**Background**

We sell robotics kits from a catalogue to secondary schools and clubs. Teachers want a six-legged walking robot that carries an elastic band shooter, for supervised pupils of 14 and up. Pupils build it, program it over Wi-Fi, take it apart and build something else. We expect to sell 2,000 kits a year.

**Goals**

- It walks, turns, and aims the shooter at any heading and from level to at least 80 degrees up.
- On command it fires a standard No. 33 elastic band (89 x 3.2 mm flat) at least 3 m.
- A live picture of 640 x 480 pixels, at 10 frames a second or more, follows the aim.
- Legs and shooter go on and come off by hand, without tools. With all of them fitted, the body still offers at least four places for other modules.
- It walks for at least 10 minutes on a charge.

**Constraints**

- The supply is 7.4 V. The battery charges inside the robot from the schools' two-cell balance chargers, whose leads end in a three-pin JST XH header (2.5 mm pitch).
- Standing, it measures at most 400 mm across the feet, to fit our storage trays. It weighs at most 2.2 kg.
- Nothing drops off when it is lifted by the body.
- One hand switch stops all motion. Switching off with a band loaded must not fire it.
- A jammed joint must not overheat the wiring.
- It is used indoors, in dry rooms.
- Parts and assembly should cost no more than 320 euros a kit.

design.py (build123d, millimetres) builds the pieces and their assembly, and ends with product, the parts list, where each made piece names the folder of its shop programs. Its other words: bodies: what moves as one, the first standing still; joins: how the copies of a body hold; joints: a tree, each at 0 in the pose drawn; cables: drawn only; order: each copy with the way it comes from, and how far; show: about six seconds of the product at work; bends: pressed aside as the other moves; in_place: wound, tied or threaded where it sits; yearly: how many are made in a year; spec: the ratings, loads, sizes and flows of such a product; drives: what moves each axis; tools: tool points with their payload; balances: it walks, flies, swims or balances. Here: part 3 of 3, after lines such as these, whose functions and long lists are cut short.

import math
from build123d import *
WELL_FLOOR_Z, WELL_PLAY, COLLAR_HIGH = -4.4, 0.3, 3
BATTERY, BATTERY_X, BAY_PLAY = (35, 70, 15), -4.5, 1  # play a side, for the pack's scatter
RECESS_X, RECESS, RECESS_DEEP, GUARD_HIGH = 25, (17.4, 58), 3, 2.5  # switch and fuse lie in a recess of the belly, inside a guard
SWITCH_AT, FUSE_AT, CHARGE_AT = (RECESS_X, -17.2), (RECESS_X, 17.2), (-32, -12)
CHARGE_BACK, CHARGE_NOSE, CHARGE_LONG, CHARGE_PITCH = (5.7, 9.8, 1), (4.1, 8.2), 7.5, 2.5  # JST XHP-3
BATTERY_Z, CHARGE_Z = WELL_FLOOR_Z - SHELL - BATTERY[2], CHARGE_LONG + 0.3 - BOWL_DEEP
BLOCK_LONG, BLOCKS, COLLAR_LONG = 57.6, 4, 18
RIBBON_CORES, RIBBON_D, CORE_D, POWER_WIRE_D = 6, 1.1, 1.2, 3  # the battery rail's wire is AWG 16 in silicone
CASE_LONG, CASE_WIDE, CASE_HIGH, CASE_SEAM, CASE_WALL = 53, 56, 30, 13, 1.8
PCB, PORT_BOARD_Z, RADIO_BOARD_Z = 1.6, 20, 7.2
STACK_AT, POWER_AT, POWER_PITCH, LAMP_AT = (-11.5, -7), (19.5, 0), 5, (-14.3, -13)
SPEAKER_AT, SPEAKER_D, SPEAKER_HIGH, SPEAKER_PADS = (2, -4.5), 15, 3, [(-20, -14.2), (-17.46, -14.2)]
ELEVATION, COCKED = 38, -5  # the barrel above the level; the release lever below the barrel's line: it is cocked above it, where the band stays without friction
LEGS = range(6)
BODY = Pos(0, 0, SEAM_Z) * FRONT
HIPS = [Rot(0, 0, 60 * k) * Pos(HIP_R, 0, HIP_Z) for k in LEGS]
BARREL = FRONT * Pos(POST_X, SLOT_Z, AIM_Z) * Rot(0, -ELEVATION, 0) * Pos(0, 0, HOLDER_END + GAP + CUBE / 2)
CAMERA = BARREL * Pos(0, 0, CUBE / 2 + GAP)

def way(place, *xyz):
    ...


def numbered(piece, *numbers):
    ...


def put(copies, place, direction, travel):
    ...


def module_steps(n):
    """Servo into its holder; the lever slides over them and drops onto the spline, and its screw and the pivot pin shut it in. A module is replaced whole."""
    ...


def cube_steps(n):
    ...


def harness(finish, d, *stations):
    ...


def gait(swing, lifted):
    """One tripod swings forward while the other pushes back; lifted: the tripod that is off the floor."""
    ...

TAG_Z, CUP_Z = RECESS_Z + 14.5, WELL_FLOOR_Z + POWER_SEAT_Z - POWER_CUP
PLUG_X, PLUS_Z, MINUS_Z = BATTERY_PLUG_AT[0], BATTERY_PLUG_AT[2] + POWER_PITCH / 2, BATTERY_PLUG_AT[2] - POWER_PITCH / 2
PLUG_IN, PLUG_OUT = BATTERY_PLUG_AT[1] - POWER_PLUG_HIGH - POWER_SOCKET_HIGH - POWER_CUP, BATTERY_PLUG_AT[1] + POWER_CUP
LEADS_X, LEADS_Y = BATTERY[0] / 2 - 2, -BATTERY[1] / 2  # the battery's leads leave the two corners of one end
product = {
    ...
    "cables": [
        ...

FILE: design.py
        harness("red rubber", POWER_WIRE_D, ((PLUG_X, PLUG_OUT, PLUS_Z), (0, 1, 0)), ((RECESS_X + 0.4, FUSE_AT[1] + 5.5, TAG_Z + 0.5), (-1, 0.6, 0))),
        harness("red rubber", POWER_WIRE_D, ((RECESS_X + 0.4, FUSE_AT[1] - 5.5, TAG_Z + 0.5), (0.7, -1, 0)), ((29.8, -5, TAG_Z), (0, -1, 0)), ((RECESS_X + 2.4, SWITCH_AT[1] - 3.5, TAG_Z), (-0.7, -1, 0))),
        harness("red rubber", POWER_WIRE_D, ((RECESS_X - 2.4, SWITCH_AT[1] + 3.5, TAG_Z - 1), (-1, 1, 0)), ((POWER_AT[0], -7, TAG_Z), (0, 1, 0.45)), ((POWER_AT[0], -POWER_PITCH / 2, CUP_Z), (0, 0.5, 1))),
        harness("black rubber", POWER_WIRE_D, ((PLUG_X, PLUG_OUT, MINUS_Z), (0, 1, 0)), ((PLUG_X, 23.5, MINUS_Z), (0, 1, 0)), ((26.3, 31.8, MINUS_Z), (-1, 0, 0)), ((18, 23.5, MINUS_Z), (0, -1, 0)),
                ((18.9, 10, MINUS_Z + 0.6), (0.1, -1, 0.25)), ((POWER_AT[0], POWER_PITCH / 2, CUP_Z), (0, 0, 1))),
        *[harness(finish, CORE_D, ((BATTERY_X - LEADS_X, LEADS_Y, CHARGE_Z + 5.5 + 1.4 * k), (-1, -0.8, 0)), ((-29, -31, CHARGE_Z + 5.5 + 1.4 * k), (-0.7, 1, 0)),
                  ((CHARGE_AT[0] - 6, CHARGE_AT[1] - 5, CHARGE_Z + 5.5 + 1.8 * k), (0, 1, 0)), ((CHARGE_AT[0], CHARGE_AT[1] + k * CHARGE_PITCH, CHARGE_Z), (0, 0, -1)))
          for k, finish in enumerate(("black plastic", "blue plastic", "red plastic"), -1)],
        *[harness(finish, 0.8, ((SPEAKER_AT[0] - SPEAKER_D / 2, SPEAKER_AT[1] - k, WELL_FLOOR_Z + CASE_HIGH - CASE_WALL - 2.2), (-1, -0.3, 0)),
                  ((-14, y + 3 - k, WELL_FLOOR_Z + CASE_HIGH - 4.2), (-1, -0.6, 0)), ((x, y, WELL_FLOOR_Z + PORT_BOARD_Z + PCB), (-0.3, -0.2, -1)))
          for k, (finish, (x, y)) in enumerate(zip(("red plastic", "black plastic"), SPEAKER_PADS))],
    ],
    "order": [
        {"put": ["Lower shell-1"]},
        *[put(copy, BODY, (0, 0, -1), 25) for copy in ("Power switch-1", "Fuse holder-1")], put("Fuse-1", BODY, (0, 0, -1), 16),
        *[put(copy, BODY, (0, 0, 1), 30) for copy in ("Power socket-1", "Battery plug-1", "Battery pad-1", "Battery-1", "Charge socket-1")],
        {"put": ["Power socket-2"], "path": [[v * 6 for v in way(BODY, 0, -1, 0)], [v * 25 for v in way(BODY, 0, 0, 1)]]},
        put("Deck-1", BODY, (0, 0, 1), 30), put(numbered("Body screw", 1, 2, 3, 4), BODY, (0, 0, -1), 36),
        {"group": "radio", "steps": [{"put": ["Radio board-1"]}, put("Stack header-1", BODY, (0, 0, 1), 10)]},
        {"group": "boards", "steps": [
            {"put": ["Port board-1"]}, put(["Servo header-1", "Servo header-2", "Analogue header-1", "I2C header-1", "Camera socket-1"], BODY, (0, 0, 1), 10),
            put(["Stack socket-1", "Power plug-1", *numbered("Port fuse", *range(1, 25))], BODY, (0, 0, -1), 10), put("@radio", BODY, (0, 0, -1), 20)]},
        {"group": "lid", "steps": [{"put": ["Controller lid-1"]}, put("Speaker-1", BODY, (0, 0, -1), 18)]},
        {"group": "controller", "steps": [
            {"put": ["Controller tray-1"]}, put("@boards", BODY, (0, 0, 1), 28), put("@lid", BODY, (0, 0, 1), 20),
            put(numbered("Small screw", 1, 2, 3, 4), BODY, (0, 0, -1), 30)]},
        put("@controller", BODY, (0, 0, 1), 26),
        *[module_steps(n) for n in range(1, 15)], *[cube_steps(n) for n in range(1, 7)],
        {"group": "camera board", "steps": [{"put": ["Camera board-1"]}, put("Camera module-1", CAMERA, (1, 0, 0), 10), put("Camera socket-2", CAMERA, (-1, 0, 0), 10), put("Camera plug-2", CAMERA, (-1, 0, 0), 10)]},
        {"group": "camera", "steps": [
            {"put": ["Camera hood-1"]}, {"put": ["@camera board"], "path": [[v * 2 for v in way(CAMERA, -1, 0, 0)], [v * 35 for v in way(CAMERA, 0, 0, -1)]]},
            put("Camera base-1", CAMERA, (0, 0, -1), 20), put(numbered("Small screw", 5, 6), CAMERA, (0, 0, -1), 28)]},
        {"group": "gun", "steps": [
            {"put": ["@cube 3"]}, *[put(f"Barrel block-{k + 1}", BARREL, (0, -1, 0), 25) for k in range(BLOCKS)], put("@cube 4", BARREL, (0, -1, 0), 25),
            put("@camera", BARREL, (0, -1, 0), 32), put("@cube 5", BARREL, (-1, 0, 0), 28), put("@cube 6", BARREL, (0, 1, 0), 28), put("@module 14", BARREL, (0, 0, 1), 25)]},
        put("@cube 1", BODY, (0, 0, -1), 30), put("@cube 2", BODY, (0, 1, 0), 22),
        {"group": "turret", "steps": [{"put": ["@module 13"]}, put("@gun", BARREL, (1, 0, 0), 30)]},
        put("@turret", BODY, (0, -1, 0), 22),
        *[step for k in LEGS for step in (
            {"group": f"leg {k + 1}", "steps": [{"put": [f"@module {k + 1}"]}, put(f"@module {k + 7}", HIPS[k], (0, -1, 0), 40), put(f"Foot-{k + 1}", HIPS[k], (0, 0, -1), 25)]},
            put(f"@leg {k + 1}", BODY, (0, 0, -1), 55))],
        *[put(f"Servo plug-{n}", BODY, (0, 0, 1), 18) for n in range(1, 15)], put("Camera plug-1", BODY, (0, 0, 1), 10),
        put("Dome-1", BODY, (0, 0, 1), 38),
        {"put": ["Elastic band-1"], "in_place": "wound"},  # a hand stretches it on
    ],
    "show": [
        *[{"move": gait(swing, lifted), "seconds": 0.4} for swing, lifted in ((0, 1), (18, 1), (18, None), (18, 0), (-18, 0), (-18, None), (-18, 1), (0, 1), (0, None))],
        {"move": {"aim": 38}, "seconds": 0.9}, {"move": {"aim": 10, "release": COCKED}, "seconds": 0.6},
        {"move": {"release": COCKED - 90}, "seconds": 0.5}, {"move": {"release": 0, "aim": 0}, "seconds": 0.6},
    ],
    "spec": {"grams": 1930, "volts": 7.4},
}
